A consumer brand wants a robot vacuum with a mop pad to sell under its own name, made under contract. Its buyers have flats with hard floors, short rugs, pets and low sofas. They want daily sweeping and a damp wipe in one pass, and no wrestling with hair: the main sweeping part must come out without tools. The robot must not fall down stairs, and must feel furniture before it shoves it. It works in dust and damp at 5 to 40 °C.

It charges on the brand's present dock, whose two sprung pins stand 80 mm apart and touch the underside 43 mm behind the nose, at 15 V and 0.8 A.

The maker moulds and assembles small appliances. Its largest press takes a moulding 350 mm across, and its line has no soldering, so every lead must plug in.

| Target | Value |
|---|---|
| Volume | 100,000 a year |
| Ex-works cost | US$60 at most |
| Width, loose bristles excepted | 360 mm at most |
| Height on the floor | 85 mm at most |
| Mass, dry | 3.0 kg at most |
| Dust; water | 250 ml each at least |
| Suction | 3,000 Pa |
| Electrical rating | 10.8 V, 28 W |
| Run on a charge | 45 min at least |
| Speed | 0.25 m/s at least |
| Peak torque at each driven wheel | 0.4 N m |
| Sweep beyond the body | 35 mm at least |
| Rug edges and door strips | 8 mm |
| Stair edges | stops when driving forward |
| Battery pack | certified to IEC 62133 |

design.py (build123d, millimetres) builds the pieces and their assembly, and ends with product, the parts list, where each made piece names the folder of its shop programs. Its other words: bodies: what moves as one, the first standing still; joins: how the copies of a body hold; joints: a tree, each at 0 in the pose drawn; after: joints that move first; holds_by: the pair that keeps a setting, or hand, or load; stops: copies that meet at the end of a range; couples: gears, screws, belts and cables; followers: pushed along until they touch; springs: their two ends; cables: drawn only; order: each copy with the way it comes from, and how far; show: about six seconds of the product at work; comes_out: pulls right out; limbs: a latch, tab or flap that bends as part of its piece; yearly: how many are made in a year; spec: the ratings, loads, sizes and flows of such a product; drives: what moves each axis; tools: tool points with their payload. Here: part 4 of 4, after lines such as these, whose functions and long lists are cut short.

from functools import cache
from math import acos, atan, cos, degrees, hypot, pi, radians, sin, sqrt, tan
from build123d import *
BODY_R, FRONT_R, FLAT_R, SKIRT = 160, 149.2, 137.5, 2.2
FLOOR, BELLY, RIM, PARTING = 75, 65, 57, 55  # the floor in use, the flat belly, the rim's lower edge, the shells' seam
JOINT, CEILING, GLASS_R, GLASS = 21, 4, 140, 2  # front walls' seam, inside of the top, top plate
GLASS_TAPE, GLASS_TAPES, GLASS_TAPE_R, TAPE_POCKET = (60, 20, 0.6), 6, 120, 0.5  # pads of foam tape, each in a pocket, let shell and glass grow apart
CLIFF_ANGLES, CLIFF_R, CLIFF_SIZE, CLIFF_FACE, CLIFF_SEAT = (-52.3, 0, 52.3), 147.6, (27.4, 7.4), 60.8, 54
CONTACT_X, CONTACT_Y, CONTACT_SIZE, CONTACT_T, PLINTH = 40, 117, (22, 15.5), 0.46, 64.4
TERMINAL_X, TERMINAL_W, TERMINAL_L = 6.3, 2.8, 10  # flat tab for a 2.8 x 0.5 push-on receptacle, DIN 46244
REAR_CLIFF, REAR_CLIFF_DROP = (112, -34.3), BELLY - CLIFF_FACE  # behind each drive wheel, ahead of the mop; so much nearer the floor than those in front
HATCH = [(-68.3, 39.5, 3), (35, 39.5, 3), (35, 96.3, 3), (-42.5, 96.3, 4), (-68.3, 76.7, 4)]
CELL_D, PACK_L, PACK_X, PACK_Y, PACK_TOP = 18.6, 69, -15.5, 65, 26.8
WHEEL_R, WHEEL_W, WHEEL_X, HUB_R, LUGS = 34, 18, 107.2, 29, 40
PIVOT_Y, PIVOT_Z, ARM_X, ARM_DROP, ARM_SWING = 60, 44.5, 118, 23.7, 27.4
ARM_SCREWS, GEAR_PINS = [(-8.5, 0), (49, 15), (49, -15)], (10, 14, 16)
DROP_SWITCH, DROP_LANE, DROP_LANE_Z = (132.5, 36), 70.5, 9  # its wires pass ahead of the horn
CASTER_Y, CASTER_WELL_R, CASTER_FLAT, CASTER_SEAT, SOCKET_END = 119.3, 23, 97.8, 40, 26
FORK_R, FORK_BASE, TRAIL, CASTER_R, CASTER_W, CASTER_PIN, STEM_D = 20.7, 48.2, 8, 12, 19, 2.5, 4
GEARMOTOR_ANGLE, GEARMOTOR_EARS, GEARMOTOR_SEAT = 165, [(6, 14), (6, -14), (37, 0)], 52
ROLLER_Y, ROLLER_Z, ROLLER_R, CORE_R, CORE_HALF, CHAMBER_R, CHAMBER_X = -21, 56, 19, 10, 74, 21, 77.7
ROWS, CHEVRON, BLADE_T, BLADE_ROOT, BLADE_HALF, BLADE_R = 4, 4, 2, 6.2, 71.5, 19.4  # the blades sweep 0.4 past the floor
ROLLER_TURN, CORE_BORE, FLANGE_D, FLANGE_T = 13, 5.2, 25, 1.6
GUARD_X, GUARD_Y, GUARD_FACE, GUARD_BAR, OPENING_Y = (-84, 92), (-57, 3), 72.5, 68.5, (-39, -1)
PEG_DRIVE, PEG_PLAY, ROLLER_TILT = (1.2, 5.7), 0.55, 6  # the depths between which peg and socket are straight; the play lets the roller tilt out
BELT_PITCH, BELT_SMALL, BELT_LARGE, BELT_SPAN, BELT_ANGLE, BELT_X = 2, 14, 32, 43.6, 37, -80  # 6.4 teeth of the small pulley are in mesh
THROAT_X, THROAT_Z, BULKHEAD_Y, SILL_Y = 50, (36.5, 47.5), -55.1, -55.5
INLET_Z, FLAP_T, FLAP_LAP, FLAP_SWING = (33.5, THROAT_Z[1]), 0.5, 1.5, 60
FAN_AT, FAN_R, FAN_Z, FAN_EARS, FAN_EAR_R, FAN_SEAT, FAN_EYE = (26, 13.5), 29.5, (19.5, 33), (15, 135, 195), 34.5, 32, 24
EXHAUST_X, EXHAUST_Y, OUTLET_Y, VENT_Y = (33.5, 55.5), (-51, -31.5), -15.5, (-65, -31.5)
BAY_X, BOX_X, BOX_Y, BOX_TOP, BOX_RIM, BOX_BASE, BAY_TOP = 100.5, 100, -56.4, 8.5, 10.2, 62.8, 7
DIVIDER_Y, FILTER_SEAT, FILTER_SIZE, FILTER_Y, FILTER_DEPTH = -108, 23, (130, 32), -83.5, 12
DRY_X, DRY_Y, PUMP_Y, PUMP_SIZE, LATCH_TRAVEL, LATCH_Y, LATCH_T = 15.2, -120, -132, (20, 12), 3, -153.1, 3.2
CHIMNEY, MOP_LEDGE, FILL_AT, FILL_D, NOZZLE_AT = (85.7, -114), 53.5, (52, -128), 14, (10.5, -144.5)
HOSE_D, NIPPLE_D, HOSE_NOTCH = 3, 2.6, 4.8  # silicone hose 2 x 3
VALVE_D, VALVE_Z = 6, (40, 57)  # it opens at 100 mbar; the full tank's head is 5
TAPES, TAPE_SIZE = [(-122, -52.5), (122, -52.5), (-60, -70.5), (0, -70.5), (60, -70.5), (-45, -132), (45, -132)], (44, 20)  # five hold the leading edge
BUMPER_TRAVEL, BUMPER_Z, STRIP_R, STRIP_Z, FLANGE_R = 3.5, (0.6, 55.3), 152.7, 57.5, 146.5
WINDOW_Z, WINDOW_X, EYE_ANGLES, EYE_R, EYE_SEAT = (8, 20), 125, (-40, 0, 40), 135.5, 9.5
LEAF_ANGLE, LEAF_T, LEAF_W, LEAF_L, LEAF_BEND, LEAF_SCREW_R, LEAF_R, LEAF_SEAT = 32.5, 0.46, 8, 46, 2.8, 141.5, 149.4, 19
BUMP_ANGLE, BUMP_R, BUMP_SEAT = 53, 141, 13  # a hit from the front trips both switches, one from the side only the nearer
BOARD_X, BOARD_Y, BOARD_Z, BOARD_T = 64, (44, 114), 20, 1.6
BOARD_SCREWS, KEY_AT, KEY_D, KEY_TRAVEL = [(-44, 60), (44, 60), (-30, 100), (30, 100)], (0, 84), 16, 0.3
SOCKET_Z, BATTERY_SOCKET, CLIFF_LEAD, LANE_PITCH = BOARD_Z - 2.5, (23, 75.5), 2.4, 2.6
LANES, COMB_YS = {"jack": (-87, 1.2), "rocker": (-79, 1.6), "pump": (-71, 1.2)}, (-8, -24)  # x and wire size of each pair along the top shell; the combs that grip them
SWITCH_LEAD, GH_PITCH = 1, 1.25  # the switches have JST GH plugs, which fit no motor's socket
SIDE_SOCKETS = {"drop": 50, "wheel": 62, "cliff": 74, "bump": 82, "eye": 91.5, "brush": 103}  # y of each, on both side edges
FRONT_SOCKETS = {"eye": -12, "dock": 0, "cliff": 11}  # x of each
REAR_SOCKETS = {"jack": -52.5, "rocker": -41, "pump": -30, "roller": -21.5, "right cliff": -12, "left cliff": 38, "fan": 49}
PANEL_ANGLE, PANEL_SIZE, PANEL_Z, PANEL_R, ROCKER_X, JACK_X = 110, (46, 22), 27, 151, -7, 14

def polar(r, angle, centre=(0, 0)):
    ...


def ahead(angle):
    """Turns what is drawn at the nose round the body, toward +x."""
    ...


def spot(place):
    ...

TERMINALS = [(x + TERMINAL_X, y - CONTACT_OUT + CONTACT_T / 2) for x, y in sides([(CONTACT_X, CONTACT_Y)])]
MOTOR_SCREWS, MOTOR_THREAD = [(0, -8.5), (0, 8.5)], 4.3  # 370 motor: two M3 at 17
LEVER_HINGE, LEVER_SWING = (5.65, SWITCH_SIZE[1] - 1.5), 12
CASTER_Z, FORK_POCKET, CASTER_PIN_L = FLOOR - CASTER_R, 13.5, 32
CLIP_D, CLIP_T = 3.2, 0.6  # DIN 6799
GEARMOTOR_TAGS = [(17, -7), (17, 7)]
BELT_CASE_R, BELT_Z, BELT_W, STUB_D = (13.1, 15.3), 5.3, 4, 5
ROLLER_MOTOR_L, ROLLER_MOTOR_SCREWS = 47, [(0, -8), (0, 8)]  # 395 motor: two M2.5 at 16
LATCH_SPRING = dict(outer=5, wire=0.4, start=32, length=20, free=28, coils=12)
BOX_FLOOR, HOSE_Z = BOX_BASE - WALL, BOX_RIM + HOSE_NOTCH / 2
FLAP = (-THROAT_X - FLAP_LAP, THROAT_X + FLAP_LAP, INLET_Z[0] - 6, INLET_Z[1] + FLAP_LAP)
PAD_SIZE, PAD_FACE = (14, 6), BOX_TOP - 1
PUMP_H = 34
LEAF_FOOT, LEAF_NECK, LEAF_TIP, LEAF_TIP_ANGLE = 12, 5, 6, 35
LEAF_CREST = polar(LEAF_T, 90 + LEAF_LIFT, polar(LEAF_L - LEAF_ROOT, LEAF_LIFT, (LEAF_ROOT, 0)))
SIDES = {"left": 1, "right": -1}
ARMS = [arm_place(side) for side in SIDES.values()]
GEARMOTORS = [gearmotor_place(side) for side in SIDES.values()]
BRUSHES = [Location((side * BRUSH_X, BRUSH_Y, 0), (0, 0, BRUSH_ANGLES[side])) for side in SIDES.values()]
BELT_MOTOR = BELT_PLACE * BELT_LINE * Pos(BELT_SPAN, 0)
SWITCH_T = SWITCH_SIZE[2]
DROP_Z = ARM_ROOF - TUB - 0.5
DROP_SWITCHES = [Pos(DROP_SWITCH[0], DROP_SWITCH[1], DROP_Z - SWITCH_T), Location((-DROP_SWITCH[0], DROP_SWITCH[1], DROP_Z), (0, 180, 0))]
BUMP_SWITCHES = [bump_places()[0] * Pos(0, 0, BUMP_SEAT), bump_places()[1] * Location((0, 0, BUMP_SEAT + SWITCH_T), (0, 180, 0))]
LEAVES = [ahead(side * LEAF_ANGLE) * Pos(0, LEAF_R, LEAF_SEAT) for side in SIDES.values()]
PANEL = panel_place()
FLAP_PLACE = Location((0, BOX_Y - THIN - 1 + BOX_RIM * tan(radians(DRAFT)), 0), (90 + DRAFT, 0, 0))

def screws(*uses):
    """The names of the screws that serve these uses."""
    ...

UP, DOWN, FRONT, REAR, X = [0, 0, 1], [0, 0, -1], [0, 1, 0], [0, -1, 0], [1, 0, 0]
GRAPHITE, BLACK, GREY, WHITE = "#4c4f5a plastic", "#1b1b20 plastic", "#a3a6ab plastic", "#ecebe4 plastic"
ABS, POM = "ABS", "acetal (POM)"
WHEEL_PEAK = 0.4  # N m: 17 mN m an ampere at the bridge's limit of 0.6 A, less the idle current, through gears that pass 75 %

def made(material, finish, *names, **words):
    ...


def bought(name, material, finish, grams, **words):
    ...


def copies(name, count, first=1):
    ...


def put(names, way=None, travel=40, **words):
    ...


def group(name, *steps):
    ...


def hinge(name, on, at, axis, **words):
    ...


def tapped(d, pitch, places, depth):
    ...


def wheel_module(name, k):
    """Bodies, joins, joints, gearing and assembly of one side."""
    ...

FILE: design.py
def side_brush(name, k):
    tufts = [*copies("Tuft", 2, 2 * k - 1), f"{name.title()} bent tuft-1"]
    hub, output = f"Brush hub-{k}", f"Brush output-{k}"
    return {"bodies": {f"{name} brush": [hub, output, *tufts, *screws(f"{name} brush")]},
            "joins": [[hub, tuft, "overmould"] for tuft in tufts],
            "joints": [hinge(f"{name} brush", "frame", (*spot(BRUSHES[k - 1]), GEARMOTOR_SEAT + 2), UP)],
            "drives": [{"joint": f"{name} brush", "by": [f"Brush gearmotor-{k}", output], "rated": 0.03, "peak": 0.1, "speed": 900}],
            "order": [group(f"{name} brush", put(tufts), put(hub, UP, 20)), put(f"@{name} brush", UP, 20), put(screws(f"{name} brush"), UP, 15)]}  # the hub is moulded on its tufts


WHEELS = [wheel_module(name, k) for k, name in enumerate(SIDES, 1)]
SWEEPERS = [side_brush(name, k) for k, name in enumerate(SIDES, 1)]


def gathered(key, modules=WHEELS + SWEEPERS):
    return [item for module in modules for item in (module[key].items() if key == "bodies" else module.get(key, []))]


def row_way(angle):
    return [0, -sin(radians(angle + ROLLER_TURN)), cos(radians(angle + ROLLER_TURN))]


WHEEL_MOTOR = "370 brushed motor 10.8 V 5000 rpm 2.5 mNm with Hall encoder and knurled shaft"
ROLLER_MOTOR = "395 brushed motor 10.8 V 3000 rpm 17 mNm with knurled shaft"
GEARMOTOR = "geared brushed motor for side brushes 10.8 V 45:1 150 rpm 1 W"
BLOWER = "brushless suction motor with blower fan and driver 10.8 V 16 W 26000 rpm 3000 Pa"
LEVER_SWITCH, TACT_SWITCH, VELCRO = "subminiature microswitch with formed lever 30 V 0.1 A", "tact switch 6 x 6 x 7", "hook-and-loop tape 20 wide"
HOOK_TAPES, LOOP_TAPES = (copies(name, len(TAPES)) for name in ("Hook tape", "Loop tape"))

BOX_COPIES = ["Box-1", "Tank lid-1", "Dust lid-1", "Fill plug-1", "Filter frame-1", "Filter foam-1", "Pleated filter-1", "Pump-1", "Pump pads-1", "Latch spring-1",
              "Lid seal-1", "Frame seal-1", "Hose seal-1", "Inlet flap-1", "Water rail-1", "Drip valve-1", "Mop holder-1", "Cloth-1", "Binding-1", *HOOK_TAPES, *LOOP_TAPES]
# Each switch's lever: its copy, place and range, and what presses it
LEVERS = {**{f"{name} drop lever": (f"Drop lever-{k}", DROP_SWITCHES[k - 1], [-LEVER_SWING, 0], f"{name.title()} arm-1") for k, name in enumerate(SIDES, 1)},
          **{f"{name} bump lever": (f"Bump lever-{k}", BUMP_SWITCHES[k - 1], [0, LEVER_SWING], "Bumper-1") for k, name in enumerate(SIDES, 1)}}
PANEL_OUT = list(PANEL.z_axis.direction)
PANEL_IN = [-v for v in PANEL_OUT]
LEAF_ENDS = [((place * Pos(0, LEAF_SCREW_R - LEAF_R)).position, (place * Pos(-side * LEAF_CREST[0], LEAF_CREST[1], LEAF_NECK + LEAF_W / 2)).position) for place, side in zip(LEAVES, SIDES.values())]


def lead(d, colour, *corners, body="frame", bend=4):
    """A cable in straight runs from corner to corner, each rounded to so many diameters."""
    points = [Vector(corner) for corner in corners]
    ways = [(b - a).normalized() for a, b in zip(points, points[1:])]
    through = [(points[0], ways[0])]
    for corner, before, after in zip(points[1:], ways, ways[1:]):
        half, r = radians(before.get_angle(after)) / 2, bend * d
        crown = corner + (after - before).normalized() * r * (1 / cos(half) - 1)
        through += [(corner - before * r * tan(half), before), *[(crown, (before + after).normalized())] * (half > 0.4), (corner + after * r * tan(half), after)]
    return {"d": d, "finish": f"{colour} plastic", "through": [[body, list(at), list(way)] for at, way in [*through, (points[-1], ways[-1])]]}


def point(place, *at):
    return (place * Pos(*at)).position


POLES, LOW = {1: "red", -1: "black"}, CEILING + 1.2  # the wires of a pair; the height at which they run along the top shell


def side_leads(name, k):
    side, z = SIDES[name], SOCKET_Z
    out = lambda socket, reach, pole=0: [(side * x, SIDE_SOCKETS[socket] + pole, z) for x in (BOARD_X, BOARD_X + reach)]
    cliff = spot(ahead(side * CLIFF_ANGLES[-1]) * Pos(0, CLIFF_R - CLIFF_LEAD))
    eye, bump = ahead(side * EYE_ANGLES[-1]) * Pos(side * 6, EYE_R, EYE_SEAT + 5.5), ahead(side * BUMP_ANGLE) * Pos(0, BUMP_R, BUMP_SEAT + SWITCH_T / 2)
    plug, terminal, under = ARMS[k - 1] * Pos(0, side * 13, -35.7), TERMINALS[side > 0], BOARD_Z + 10
    leads = [*[{"d": d, "finish": f"{colour} plastic", "through": [["frame", list(out("wheel", -2.5, side * pin)[1]), [side, 0, 0]],
                                                                 [f"{name} arm", list(point(plug, 0.7 * side * (1 - pin))), list(plug.y_axis.direction * -side)]]}
               for d, colour, pin in ((1.3, "red", 5), (1.3, "black", 3), (2.2, "grey", -2))],
             lead(2, "grey", *out("cliff", 12), (side * (BOARD_X + 28), cliff[1] - 9, under - 4), (*cliff, under - 4), (*cliff, CLIFF_SEAT)),
             lead(2, "grey", *out("eye", 20), point(eye, 0, 4)),
             lead(1.4, POLES[-side], (2 * side, BOARD_Y[1], z), (2 * side, BOARD_Y[1] + 8, z), (side * 12, BOARD_Y[1] + 8, under), (side * 12, terminal[1], under),
                  (*terminal, under), (*terminal, PLINTH - TERMINAL_L))]
    for pole, colour in POLES.items():
        (x, y), tag_x, tag = DROP_SWITCH, side * (DROP_SWITCH[0] + 5 * pole), DROP_Z - SWITCH_T / 2
        round_horn = [(side * a, b, DROP_LANE_Z + pole) for a, b in ((BOARD_X + 20, PIVOT_Y - 4), (WHEEL_X - 7, DROP_LANE), (x - 6, DROP_LANE), (x, PIVOT_Y - 3), (x, y + 10))]
        leads += [lead(1.2, colour, *out("brush", 9, pole), point(GEARMOTORS[k - 1], *GEARMOTOR_TAGS[(1 - side * pole) // 2], -25.3)),
                  lead(SWITCH_LEAD, colour, *out("drop", 5, pole * GH_PITCH / 2), *round_horn, (tag_x, y - 3, DROP_LANE_Z + pole), (tag_x, y - 12, DROP_LANE_Z + pole), (tag_x, y - 12, tag), (tag_x, y - 5, tag), bend=3.8),
                  lead(SWITCH_LEAD, colour, *out("bump", 25, pole * GH_PITCH / 2), point(bump, -5 * side * pole, -5))]
    return leads


def rear_leads(pole, colour):
    aside = pole * LANE_PITCH / 2
    start = lambda socket, reach: [(REAR_SOCKETS[socket] + aside, BOARD_Y[0] - y, SOCKET_Z) for y in (-1.5, reach)]
    lane = lambda socket, y, *rest: lead(LANES[socket][1], colour, *start(socket, 5), (REAR_SOCKETS[socket] + aside, BOARD_Y[0] - 17, LOW), *[(LANES[socket][0] + aside, at, LOW) for at in (0, y)], *rest)
    to_panel = lambda x, y, tag, lift: [(x, y, LOW), point(PANEL, tag, 0, lift - 11), point(PANEL, tag, 0, lift)]
    motor_tag = point(BELT_MOTOR, -11 * pole, 0, -ROLLER_MOTOR_L - 5)
    return [lead(1.4, colour, *start("roller", 7), motor_tag + (6.5 + pole, 0, 0), motor_tag, bend=3.2),
            lane("jack", -34 - pole, *to_panel(-108, -34 - pole, JACK_X - 2 * pole, -13)),
            lane("rocker", -46 - pole, *to_panel(-98, -46 - pole, ROCKER_X - 3.5 * pole, -17.1)),
            lane("pump", pole - 70, (3.5 * pole, PUMP_Y + 16, LOW), (3.5 * pole, PUMP_Y + PAD_SIZE[1] / 2, LOW)),
            lead(1, colour, (1.5 * pole, PUMP_Y + 2, BOX_RIM + 1), (1.5 * pole, PUMP_Y + 9, 20), (1.5 * pole, PUMP_Y + 9, 42), (1.5 * pole, PUMP_Y + 6, 50), body="box")]


def battery_lead(d, colour, pin):
    (x, y), z = BATTERY_SOCKET, PACK_TOP + 24 + pin
    return lead(d, colour, (x, y + pin, BOARD_Z + BOARD_T + 7), (x, y + pin, z), (PACK_X + PACK_L / 2 + d / 2, PACK_Y - 10, z))


def fan_lead(d, colour, pin):
    x, y, z = REAR_SOCKETS["fan"] + pin, BOARD_Y[0] - 8, FAN_Z[1] + 7 + pin
    return lead(d, colour, (x, BOARD_Y[0], SOCKET_Z), (x, y, SOCKET_Z), (x, y, z), (*polar(12, 42, FAN_AT), z))


def rear_cliff_leads():
    """The left one dives under the exhaust duct; the right one passes over the belt drive."""
    x, y, seat = REAR_CLIFF[0], REAR_CLIFF[1] - CLIFF_LEAD, CLIFF_SEAT + REAR_CLIFF_DROP
    start = lambda socket, reach: [(REAR_SOCKETS[socket], BOARD_Y[0] - at, SOCKET_Z) for at in (0, reach)]
    return [lead(2, "grey", *start("left cliff", 6), (86, 32, 9), (86, 32, 41), (86, y, 41), (x, y, 41), (x, y, seat), bend=3.2),
            lead(2, "grey", *start("right cliff", 4), (REAR_SOCKETS["right cliff"], 28, 11), (-88, 28, 11), (-88, y, 11), (-x, y, 11), (-x, y, seat), bend=3.2)]


def hose(port_x, *end):
    port = (port_x, PUMP_Y)
    return lead(HOSE_D, "clear", (*port, BOX_FLOOR - PUMP_H - 4), (*port, HOSE_Z), (*end[:2], HOSE_Z), end, body="box", bend=3.2) | {"finish": "clear silicone hose"}


# Rails. Battery: 10.8 V, 2.6 A (5 A peak), on doubled pins, through a 5 A fuse and the rocker. Logic: 3.3 V, 1 A, from the board's step-down converter, which battery or charge input feeds.
# Charge: 15 V, 0.8 A, from the dock's two contacts or the socket, each behind a diode, through a BQ24133 that by itself wakes a flat pack, holds 0.7 A and 12.6 V, and watches the thermistor.
# Wheel motors (0.2 A): a DRV8870 bridge that limits them to 0.6 A, and a pair of wires each; their Hall encoders: two inputs and a four-core cable each.
# Side brush motors (0.3 A), roller motor (2.5 A stalled) and pump (0.1 A): a low-side MOSFET with a flyback diode each; a pair of wires each, the pump's over spring pins.
# Shunts tell a jammed brush or roller; the pump's winding tells that the box is in.
# Suction motor (1.5 A): its own driver on the battery rail, over a pair of wires; speed input and tacho output over a two-core cable.
# Five cliff sensors and three obstacle sensors: 3.3 V, switched off at rest, and an analogue input each; the former have a pulsed lamp, the latter a dock signal; a four-core cable each.
# Two bumper and two wheel-drop switches: an input each, over a pair of wires. The start key sits on the board. The rocker cuts all drives.
# Leads are drawn taut and without their plugs. Those to the battery and the top shell are 80 longer, so that these lift off while plugged in
CABLES = [
    *[cable for k, name in enumerate(SIDES, 1) for cable in side_leads(name, k)],
    *[cable for pole, colour in POLES.items() for cable in rear_leads(pole, colour)],
    *[battery_lead(*wire) for wire in ((1.8, "red", -3.75), (1, "white", 0), (1.8, "black", 3.75))],
    *[fan_lead(*wire) for wire in ((1.3, "red", 4), (1.3, "black", 2), (1.8, "grey", -1))],
    *rear_cliff_leads(),
    lead(2, "grey", *[(FRONT_SOCKETS["eye"], BOARD_Y[1] + y, SOCKET_Z) for y in (0, 6)], (-6, EYE_R + 4, EYE_SEAT + 5.5)),
    lead(2, "grey", *[(FRONT_SOCKETS["cliff"], BOARD_Y[1] + y, SOCKET_Z) for y in (0, 12)], *[(0, CLIFF_R - CLIFF_LEAD, z) for z in (27, CLIFF_SEAT)]),
    hose(5, DRY_X + 11, PUMP_Y, BOX_FLOOR - 2), hose(-5, *NOZZLE_AT, VALVE_Z[0])]

product = {
    "name": "Robot vacuum with mop pad",
    "yearly": 100000,
    "pieces": {
        **made(ABS, GRAPHITE, "Chassis", "Battery hatch", "Left wheel cover", "Right wheel cover", "Bumper strip", "Guard", "Scraper clamp"),
        **made(ABS, "#5c5d62 plastic", "Top shell", "Bumper"),
        **made(ABS, BLACK, "Wheel hub", "Switch panel", "Mop holder", "Belt case", "Roller core", "Drive end", "Idle end", "Throat hood"),
        **made(ABS, GREY, "Intake duct", "Intake lid", "Exhaust duct", "Exhaust lid", "Filter frame", "Water rail"),
        **made(ABS, "#6d7480 plastic", "Box", "Tank lid", "Dust lid"),
        **made("PC-ABS", BLACK, "Left arm", "Right arm", "Arm lid"),
        **made("PC", "#23253a plastic", "Cliff window", "Bumper window"),
        **made("PC", "clear", "Start key"),
        **made(POM, WHITE, "Motor pinion", "Last cluster gear", "Roller pulley", "Motor pulley", "Bearing block"),
        **made(POM, WHITE, "Cluster gear", "Output gear"),
        **made(POM, "#2c2d33 plastic", "Caster fork", "Box latch"),
        **made("PA6", "#4a4d54 plastic", "Caster roller", "Belt lid"),
        **made("TPE", "#82868f plastic", "Tyre"),
        **made("TPE", "#3d3f47 plastic", "Brush hub"),  # 55 Shore D, hard enough for its screw and square
        **made("TPE", "#26272b rubber", "Roller blade"),  # 60 Shore A, a grade that bonds to ABS
        **made("rubber EPDM", "#26272b rubber", "Scraper", "Hose seal", "Inlet flap"),
        **made("silicone", "grey rubber", "Fill plug"),
        **made("foam", "black foam", "Box gasket", "Fan seal", "Lid seal", "Frame seal", "Filter foam", "Battery pad"),
        **made("felt", "black felt", "Felt washer"),
        **made("fabric", "#a2a7b0 fabric", "Cloth"),
        **made("PET", "#5a5d66 plastic", "Label"),
        **made("brass C260", "nickel", "Charging contact", set=True),
        **made("stainless steel 304", "stainless steel", "Guard wire"),
        **made("stainless spring steel 301", "stainless steel", "Left leaf", "Right leaf", flexible=True),
        **made("spring steel", "steel", "Wheel spring"),
        **made("stainless steel 304", "stainless steel", "Latch spring"),
        **made("cold-heading steel C10C", "nickel", "Axle", "Caster stem", "Caster pin", "Roller pin"),
        **made("mild steel S235", "zinc steel", "Nose weight"),
        **made("FR4", "black", "Main board"),
        "Top plate": bought("toughened glass disc 279 x 2, back-painted", "glass", "#1d2233 paint", 305),
        "Glass tape": bought("double-sided acrylic foam tape {} x {} x {}".format(*GLASS_TAPE), "foam", "grey foam", 0.5),
        "Wheel motor": bought(WHEEL_MOTOR, "steel", "zinc steel", 52, threads=tapped(3, 0.5, MOTOR_SCREWS, MOTOR_THREAD)),
        "Wheel rotor": bought(WHEEL_MOTOR, "steel", "steel", 4),
        "Roller motor": bought(ROLLER_MOTOR, "steel", "zinc steel", 90, threads=tapped(2.5, 0.45, ROLLER_MOTOR_SCREWS, 3.5)),
        "Roller rotor": bought(ROLLER_MOTOR, "steel", "steel", 1.6),
        "Brush gearmotor": bought(GEARMOTOR, ABS, GREY, 42),
        "Brush output": bought(GEARMOTOR, POM, WHITE, 2),
        "Fan": bought(BLOWER, "PC-ABS", BLACK, 85),
        "Impeller": bought(BLOWER, "PC-ABS", WHITE, 25),
        "Fan grommet": bought("anti-vibration grommet 7 x 4.5 with brass eyelet", "rubber", "black rubber", 0.3),  # the screw clamps the eyelet, drawn as one with the rubber
        "Pump": bought("micro diaphragm water pump 10.8 V 0.5 W", ABS, WHITE, 16),
        "Drip valve": bought("sprung anti-siphon check valve for 2 mm hose, opens at 100 mbar", "PP", WHITE, 0.5),
        "Pump pads": bought("two-pole contact pad connector 1 A", "PA6", BLACK, 0.6),
        "Pump pins": bought("two-pole spring pin connector 1 A, stroke 1 mm", "PA6", BLACK, 0.6),
        "Battery": bought("lithium-ion pack 3S 18650 10.8 V 2500 mAh with protection and thermistor", "steel", "#2f6fc0 plastic", 150),
        "Cliff sensor": bought("reflective infrared cliff sensor 3.3 V with pulsed lamp", ABS, BLACK, 2),
        "Eye": bought("infrared obstacle and dock sensor 3.3 V", ABS, BLACK, 4),
        "Lever switch": bought(LEVER_SWITCH, "PA6", BLACK, 1),
        "Drop lever": bought(LEVER_SWITCH, "stainless spring steel 301", "stainless steel", 0.1),
        "Bump lever": bought(LEVER_SWITCH, "stainless spring steel 301", "stainless steel", 0.1),
        "Key switch": bought(TACT_SWITCH, "PA6", BLACK, 0.3),
        "Key plunger": bought(TACT_SWITCH, "PA6", BLACK, 0.1),
        "Rocker": {"bought": "SWITCH rocker", "finish": BLACK},
        "Socket": {"bought": "JACK 5.5x2.1"},
        "Socket nut": {"bought": "ISO4035 M8x1"},
        "Belt": bought(f"toothed belt 2GT 134 x {BELT_W}", "rubber", "black rubber", 0.7),
        **{f"Bearing {ring} ring": bought("sealed ball bearing 6701 12 x 18 x 4", "steel", "steel", 1.5) for ring in ("outer", "inner")},
        "Axle bush": bought("sintered bronze bush 4 x 7 x 3", "phosphor bronze", "bronze", 0.6),
        "Block bush": bought("sintered bronze bush 3 x 6 x 6", "phosphor bronze", "bronze", 0.9),
        **{f"{nth} gear pin": {"bought": f"ISO2338 2x{length}"} for nth, length in zip(("First", "Second", "Third"), GEAR_PINS)},
        "Caster clip": {"bought": f"DIN6799 {CLIP_D}"},
        **{name: bought("nylon bristle bundle 2.8 x 50", "PA6", "#dcdde0 plastic", 0.3, flexible=True) for name in ("Tuft", "Left bent tuft", "Right bent tuft")},
        "Bristle row": bought("nylon bristle tufts 2 x 13, a row of 28", "PA6", "#101012 plastic", 1.2, flexible=True),
        "Pleated filter": bought("pleated filter element 130 x 32, class E11", "PP", WHITE, 10),
        "Hook tape": bought(VELCRO, "fabric", "white fabric", 0.4),  # both drawn as their backing, without hooks and loops
        "Loop tape": bought(VELCRO, "fabric", "white fabric", 0.4),
        "Binding": bought("polyester overlock binding", "fabric", "#c3c5cc fabric", 5),
        "Short screw": {"bought": "TAPPING 2.2x6.5", "finish": "blackened steel"},
        "Long screw": {"bought": "TAPPING 2.2x9.5", "finish": "blackened steel"},
        "Switch screw": {"bought": "TAPPING 2x12", "finish": "zinc steel"},
        "Clamp screw": {"bought": "TAPPING 2.2x6.5", "finish": "zinc steel"},
        "Shell screw": {"bought": "TAPPING 2.9x9.5", "finish": "blackened steel"},
        "Wheel motor screw": {"bought": "ISO7045 M3x5"},  # these and the roller motor's have a locking patch
        "Roller motor screw": {"bought": "ISO7045 M2.5x4"}},
    "bodies": {
        "frame": ["Chassis-1"],
        **dict(gathered("bodies")),
        "caster swivel": ["Caster fork-1", "Caster stem-1", "Caster clip-1", "Caster pin-1"],
        "caster roller": ["Caster roller-1"],
        "roller": ["Roller core-1", "Drive end-1", "Idle end-1", "Roller pin-1", "Roller pulley-1", "Bearing inner ring-1", *copies("Roller blade", ROWS), *copies("Bristle row", ROWS)],
        "roller rotor": ["Roller rotor-1", "Motor pulley-1"],
        "fan": ["Impeller-1"],
        "bumper": ["Bumper-1", "Bumper window-1", "Bumper strip-1", *screws("strip")],
        "box": BOX_COPIES,
        "latch": ["Box latch-1"],
        **{name: [copy] for name, (copy, *_) in LEVERS.items()},
        "key": ["Start key-1", "Key plunger-1"]},
    "joins": [
        *gathered("joins"),
        *[[tape, piece, "glue"] for tape in copies("Glass tape", GLASS_TAPES) for piece in ("Top shell-1", "Top plate-1")],
        ["Switch panel-1", "Top shell-1", "weld"], ["Pump pins-1", "Top shell-1", "glue"],
        ["Rocker-1", "Switch panel-1", "snap"],  # by its own clips, which aren't drawn
        ["Label-1", "Battery hatch-1", "glue"], ["Battery pad-1", "Battery hatch-1", "glue"], ["Box gasket-1", "Chassis-1", "glue"], ["Fan seal-1", "Fan-1", "glue"],
        *[[plate, "Chassis-1", "stake"] for plate in copies("Charging contact", 2)],  # their tabs are folded over
        *[[window, "Chassis-1", "glue"] for window in copies("Cliff window", 10)],
        *[[piece, "Chassis-1", "glue"] for piece in ("Throat hood-1", *copies("Nose weight", 2))],
        *[[grommet, "Fan-1", "snap"] for grommet in copies("Fan grommet", 3)],
        ["Caster stem-1", "Caster fork-1", "press"], ["Caster pin-1", "Caster fork-1", "snap"], ["Caster clip-1", "Caster stem-1", "snap"],
        *[[end, "Roller core-1", "weld"] for end in ("Drive end-1", "Idle end-1")], *[[blade, "Roller core-1", "overmould"] for blade in copies("Roller blade", ROWS)],
        *[[row, "Roller core-1", "press"] for row in copies("Bristle row", ROWS)],  # a tufting machine drives in each tuft with a wire anchor
        ["Roller pin-1", "Idle end-1", "press"], ["Block bush-1", "Bearing block-1", "press"], ["Motor pulley-1", "Roller rotor-1", "press"],
        ["Bearing outer ring-1", "Belt case-1", "glue"], ["Bearing inner ring-1", "Roller pulley-1", "press"],
        ["Guard-1", "Chassis-1", "snap"], *[[wire, "Guard-1", "glue"] for wire in copies("Guard wire", 2)],
        ["Intake lid-1", "Intake duct-1", "weld"], ["Exhaust lid-1", "Exhaust duct-1", "weld"], ["Bumper window-1", "Bumper-1", "glue"],
        ["Inlet flap-1", "Box-1", "glue"], ["Drip valve-1", "Box-1", "press"],
        ["Tank lid-1", "Box-1", "weld"], ["Water rail-1", "Box-1", "weld"],  # all welds are ultrasonic; the beads that melt aren't drawn
        ["Fill plug-1", "Tank lid-1", "press"], ["Hose seal-1", "Box-1", "glue"], ["Pump-1", "Box-1", "glue"], ["Pump pads-1", "Tank lid-1", "glue"],
        ["Lid seal-1", "Dust lid-1", "glue"], ["Lid seal-1", "Box-1", "press"], ["Frame seal-1", "Filter frame-1", "glue"], ["Frame seal-1", "Box-1", "press"],
        ["Pleated filter-1", "Filter frame-1", "press"],  # its rim is faced with foam tape, which seals it
        ["Mop holder-1", "Box-1", "snap"], ["Binding-1", "Cloth-1", "sew"],
        *[[tape, "Mop holder-1", "glue"] for tape in HOOK_TAPES], *[[tape, "Cloth-1", "sew"] for tape in LOOP_TAPES],
        ["Key switch-1", "Main board-1", "solder"], ["Start key-1", "Key plunger-1", "press"]],  # its flange also keeps the key in the shell
    "joints": [
        *gathered("joints"),
        hinge("caster swivel", "frame", (0, CASTER_Y, CASTER_SEAT - 5), UP),
        hinge("caster roller", "caster swivel", (-TRAIL, CASTER_Y, CASTER_Z), FRONT),
        hinge("roller", "frame", (0, ROLLER_Y, ROLLER_Z), X),
        hinge("roller rotor", "frame", BELT_MOTOR.position, X),
        hinge("fan", "frame", (*FAN_AT, FAN_Z[1]), UP),
        *[hinge(name, "frame", point(place, *LEVER_HINGE, SWITCH_T / 2), list(place.z_axis.direction), range=swing) for name, (_, place, swing, _) in LEVERS.items()],
        {"name": "bumper", "type": "slide", "on": "frame", "moves": "bumper", "at": [0, FRONT_R, PARTING], "axis": REAR, "range": [0, BUMPER_TRAVEL]},  # it also gives 2.7 to each side, on the flanks of its Vs
        {"name": "box", "type": "slide", "on": "frame", "moves": "box", "at": [0, FILTER_Y, BOX_BASE], "axis": REAR, "range": [0, 110], "comes_out": True, "after": {"latch": LATCH_TRAVEL},
         "holds_by": ["Box latch-1", "Top shell-1"]},
        {"name": "latch", "type": "slide", "on": "box", "moves": "latch", "at": [0, LATCH_Y - 1.6, 20], "axis": UP, "range": [0, LATCH_TRAVEL]},
        {"name": "key", "type": "slide", "on": "frame", "moves": "key", "at": [*KEY_AT, CEILING], "axis": UP, "range": [0, KEY_TRAVEL]}],  # its stops and spring are the switch's own
    "stops": [
        *gathered("stops"),
        {"joint": "bumper", "at": 0, "between": ["Bumper strip-1", "Chassis-1"]}, {"joint": "bumper", "at": BUMPER_TRAVEL, "between": ["Bumper strip-1", "Chassis-1"]},
        {"joint": "latch", "at": 0, "between": ["Box latch-1", "Tank lid-1"]}, {"joint": "latch", "at": LATCH_TRAVEL, "between": ["Box latch-1", "Box-1"]}],
    "limbs": [{"name": "flap", "of": "Inlet flap-1", "box": [[FLAP[0] - 1, INLET_Z[0] - 1.5, -1], [FLAP[1] + 1, FLAP[3] + 1, FLAP_T + 1]], "at": list(point(FLAP_PLACE, 0, INLET_Z[0] - 1.5, FLAP_T / 2)), "axis": X, "range": [0, FLAP_SWING]}],
    "couples": [*gathered("couples"), {"follows": "roller rotor", "drive": "roller", "between": ["Motor pulley-1", "Roller pulley-1"], "belt": "Belt-1"}],
    "springs": [
        *gathered("springs"),
        *[{"copy": f"{name.title()} leaf-1", "from": ["frame", list(foot)], "to": ["bumper", list(tip)]} for name, (foot, tip) in zip(SIDES, LEAF_ENDS)],
        {"copy": "Latch spring-1", "from": ["box", [0, LATCH_Y - 1, LATCH_SPRING["start"] + LATCH_SPRING["length"]]], "to": ["latch", [0, LATCH_Y - 1, LATCH_SPRING["start"]]]}],
    "followers": [{"joint": name, "between": [copy, presser], "toward": -1} for name, (copy, _, _, presser) in LEVERS.items()],
    "drives": [
        *gathered("drives"),
        {"joint": "roller", "by": ["Roller motor-1", "Roller rotor-1"], "rated": 0.035, "peak": 0.14, "speed": 7800},
        {"joint": "fan", "by": ["Fan-1", "Impeller-1"], "rated": 0.0045, "peak": 0.008, "speed": 156000}],
    "tools": [{"on": "Box-1", "at": [0, DIVIDER_Y, BOX_BASE / 2], "payload_kg": 0.35}],  # a full tank and the dust
    "cables": CABLES,
    "order": [
        put("Chassis-1"),
        put(copies("Charging contact", 2), UP, 15), put(["Throat hood-1", *copies("Nose weight", 2)], DOWN, 60),
        put(copies("Cliff sensor", 5), UP, 15), put(copies("Cliff window", 10), UP, 15),
        group("caster wheel", put("Caster pin-1"), put("Caster roller-1", REAR)),
        group("caster", put("Caster fork-1"), put("Caster stem-1", DOWN, 15), put("@caster wheel", UP, 30)),
        put("@caster", UP, 50), put("Caster clip-1", FRONT, 10),
        *[put([f"Brush gearmotor-{k}", f"Brush output-{k}"], DOWN, 70) for k in (1, 2)], put(screws("gearmotors"), DOWN, 60),
        group("belt", put("Roller pulley-1"), put("Belt-1", X, 15)),
        group("belt drive", put("Belt case-1"), put(["Bearing outer ring-1", "Bearing inner ring-1"], [-1, 0, 0], 15), put(["Roller motor-1", "Roller rotor-1"], X, 20), put(screws("roller motor"), [-1, 0, 0], 15),
              put("Motor pulley-1", [-1, 0, 0], 15), put("@belt", [-1, 0, 0], 15), put("Belt lid-1", [-1, 0, 0], 15), put(screws("belt lid"), [-1, 0, 0], 15)),
        put("@belt drive", DOWN, 70), put(screws("belt feet"), DOWN, 50),
        group("exhaust", put("Exhaust duct-1"), put("Exhaust lid-1", DOWN, 10)),
        group("blower", put(["Fan-1", "Impeller-1"]), put(copies("Fan grommet", 3), UP, 10), put("Fan seal-1", DOWN, 10), put("@exhaust", REAR, 20)),
        put("@blower", DOWN, 50), put(screws("fan", "exhaust"), DOWN),
        group("intake", put("Intake duct-1"), put("Intake lid-1", DOWN, 15)),
        put("@intake", DOWN, 30), put(screws("intake"), DOWN, 30), put("Box gasket-1", REAR, 80),
        *[put([f"Lever switch-{k}", f"Drop lever-{k}"], DOWN, 25) for k in (1, 2)], put(screws("drop switches"), DOWN, 30),
        *gathered("order", WHEELS),
        put(["Left wheel cover-1", "Right wheel cover-1"], UP, 50), put(screws("covers"), UP, 20),
        put(copies("Wheel spring", 2), DOWN, 20),
        put(["Left leaf-1", "Right leaf-1"], DOWN, 35), put(screws("leaves"), DOWN, 30),
        group("board", put("Main board-1"), put(["Key switch-1", "Key plunger-1"], DOWN, 10), put("Start key-1", DOWN, 10)),
        put("@board", DOWN, 25), put(screws("board"), DOWN, 30),
        group("filter", put("Filter frame-1"), put("Frame seal-1", UP, 20), put("Filter foam-1", DOWN, 25), put("Pleated filter-1", DOWN, 25)),
        group("dust lid", put("Dust lid-1"), put("Lid seal-1", UP, 20)),
        group("tank lid", put("Tank lid-1"), put(["Pump pads-1", "Fill plug-1"], DOWN, 10)),
        group("box", put("Box-1"), put("Water rail-1", UP, 15), put("Inlet flap-1", path=[[0, -8, 0], [0, 0, -50]]),
              put(["Pump-1", "Drip valve-1", "Latch spring-1", "Hose seal-1"], DOWN, 60), put("Box latch-1", DOWN), put("@tank lid", DOWN, 15), put("@filter", DOWN, 30), put("@dust lid", DOWN, 20)),
        put("@box", REAR, 130),
        group("panel", put("Switch panel-1"), put(["Rocker-1", "Socket-1"], PANEL_OUT, 30), put("Socket nut-1", PANEL_IN, 15)),
        group("top", put("Top shell-1"), put(copies("Glass tape", GLASS_TAPES), DOWN, 10), put("Top plate-1", DOWN, 10), put("@panel", PANEL_OUT, 35), put(["Pump pins-1", *copies("Eye", 3)], UP, 50), put(screws("eyes"), UP, 50),
              *[put([f"Lever switch-{k + 2}", f"Bump lever-{k}"], UP, 50) for k in (1, 2)], put(screws("bump switches"), UP, 50)),
        put("@top", DOWN, 60), put(screws("shell"), UP, 70),
        group("bumper", put("Bumper-1"), put("Bumper window-1", FRONT, 70)),
        put("@bumper", DOWN, 60), put("Bumper strip-1", UP, 45), put(screws("strip"), UP, 20),
        put("Battery-1", UP, 45),
        group("hatch", put("Battery hatch-1"), put("Label-1", UP, 5), put("Battery pad-1", DOWN, 5)),
        put("@hatch", turn={"at": [0, HATCH[0][1], BELLY], "axis": X, "angle": 20}, path=[[0, 3.4, 2], [0, 0, 30]]), put(screws("hatch"), UP, 20),
        group("bearing", put("Bearing block-1"), put("Block bush-1", [-1, 0, 0], 10)),
        group("journal", put("Roller pin-1"), put("@bearing", [-1, 0, 0], 20)),
        group("idle end", put("Idle end-1"), put("@journal", X, 15)),
        group("roller", put("Roller core-1"), *[put(f"Roller blade-{k + 1}", row_way(360 / ROWS * k), 15) for k in range(ROWS)],
              *[put(f"Bristle row-{k + 1}", row_way(360 / ROWS * (k + 0.5)), 15) for k in range(ROWS)], put("Drive end-1", [-1, 0, 0], 15), put("@idle end", X, 15)),  # the blades are moulded on
        put("@roller", turn={"at": [BELT_X - sum(PEG_DRIVE) / 2, ROLLER_Y, ROLLER_Z], "axis": REAR, "angle": ROLLER_TILT}, path=[[7.6, 0, 7.6 * tan(radians(ROLLER_TILT))], [3, 0, 6], [0, 0, 60]]),
        group("guard", put("Guard-1"), put(copies("Guard wire", 2), UP, 10), put("Scraper-1", UP, 10), put("Scraper clamp-1", UP, 10), put(screws("clamp"), UP, 15)),
        put("@guard", turn={"at": [0, GUARD_Y[1], BELLY + 3], "axis": X, "angle": -14}, path=[[0, -5.6, 2], [0, 0, 30]]),
        put(copies("Felt washer", 2), UP, 15), *gathered("order", SWEEPERS),
        group("cloth", put("Cloth-1"), put("Binding-1", UP, 10), put(LOOP_TAPES, DOWN, 5)),
        group("mop", put("Mop holder-1"), put(HOOK_TAPES, UP, 5), put("@cloth", UP, 10)),
        put("@mop", UP, 20)],
    "show": [
        {"move": {"key": KEY_TRAVEL}, "seconds": 0.2},
        {"move": {"key": 0, "flap": FLAP_SWING, "left arm": ARM_SWING, "right arm": ARM_SWING, "caster swivel": 90}, "seconds": 0.8},
        {"move": {"left wheel": 540, "right wheel": 540, "caster roller": -1530, "left brush": 1080, "right brush": -1080, "roller": 1800, "fan": 3600}, "seconds": 2.2, "steady": True},
        {"move": {"bumper": BUMPER_TRAVEL, "left brush": 1200, "right brush": -1200, "roller": 2000, "fan": 4000}, "seconds": 0.3},
        {"move": {"bumper": 0, "left wheel": 300, "right wheel": 780, "caster swivel": 0, "caster roller": -2280, "left brush": 1800, "right brush": -1800, "roller": 3000, "fan": 6000}, "seconds": 1.2, "steady": True},
        {"move": {"left wheel": 660, "right wheel": 1140, "caster swivel": 90, "caster roller": -3300, "left brush": 2520, "right brush": -2520, "roller": 4320, "fan": 8640}, "seconds": 1.4, "steady": True}],
    "spec": {"size": [None, 2 * BODY_R, None], "grams": 2500, "volts": 10.8, "watts": 28,
             "loads": [{"joint": f"{name} wheel", "newton_metres": WHEEL_PEAK} for name in SIDES],
             "flows": [{"of": "air", "bar": 0.03, "in": [0, ROLLER_Y - CHAMBER_R - 3, THROAT_Z[1] + 1], "out": [BODY_R - 18, sum(VENT_Y) / 2, sum(FAN_Z) / 2], "open": {"flap": FLAP_SWING}}]},
}
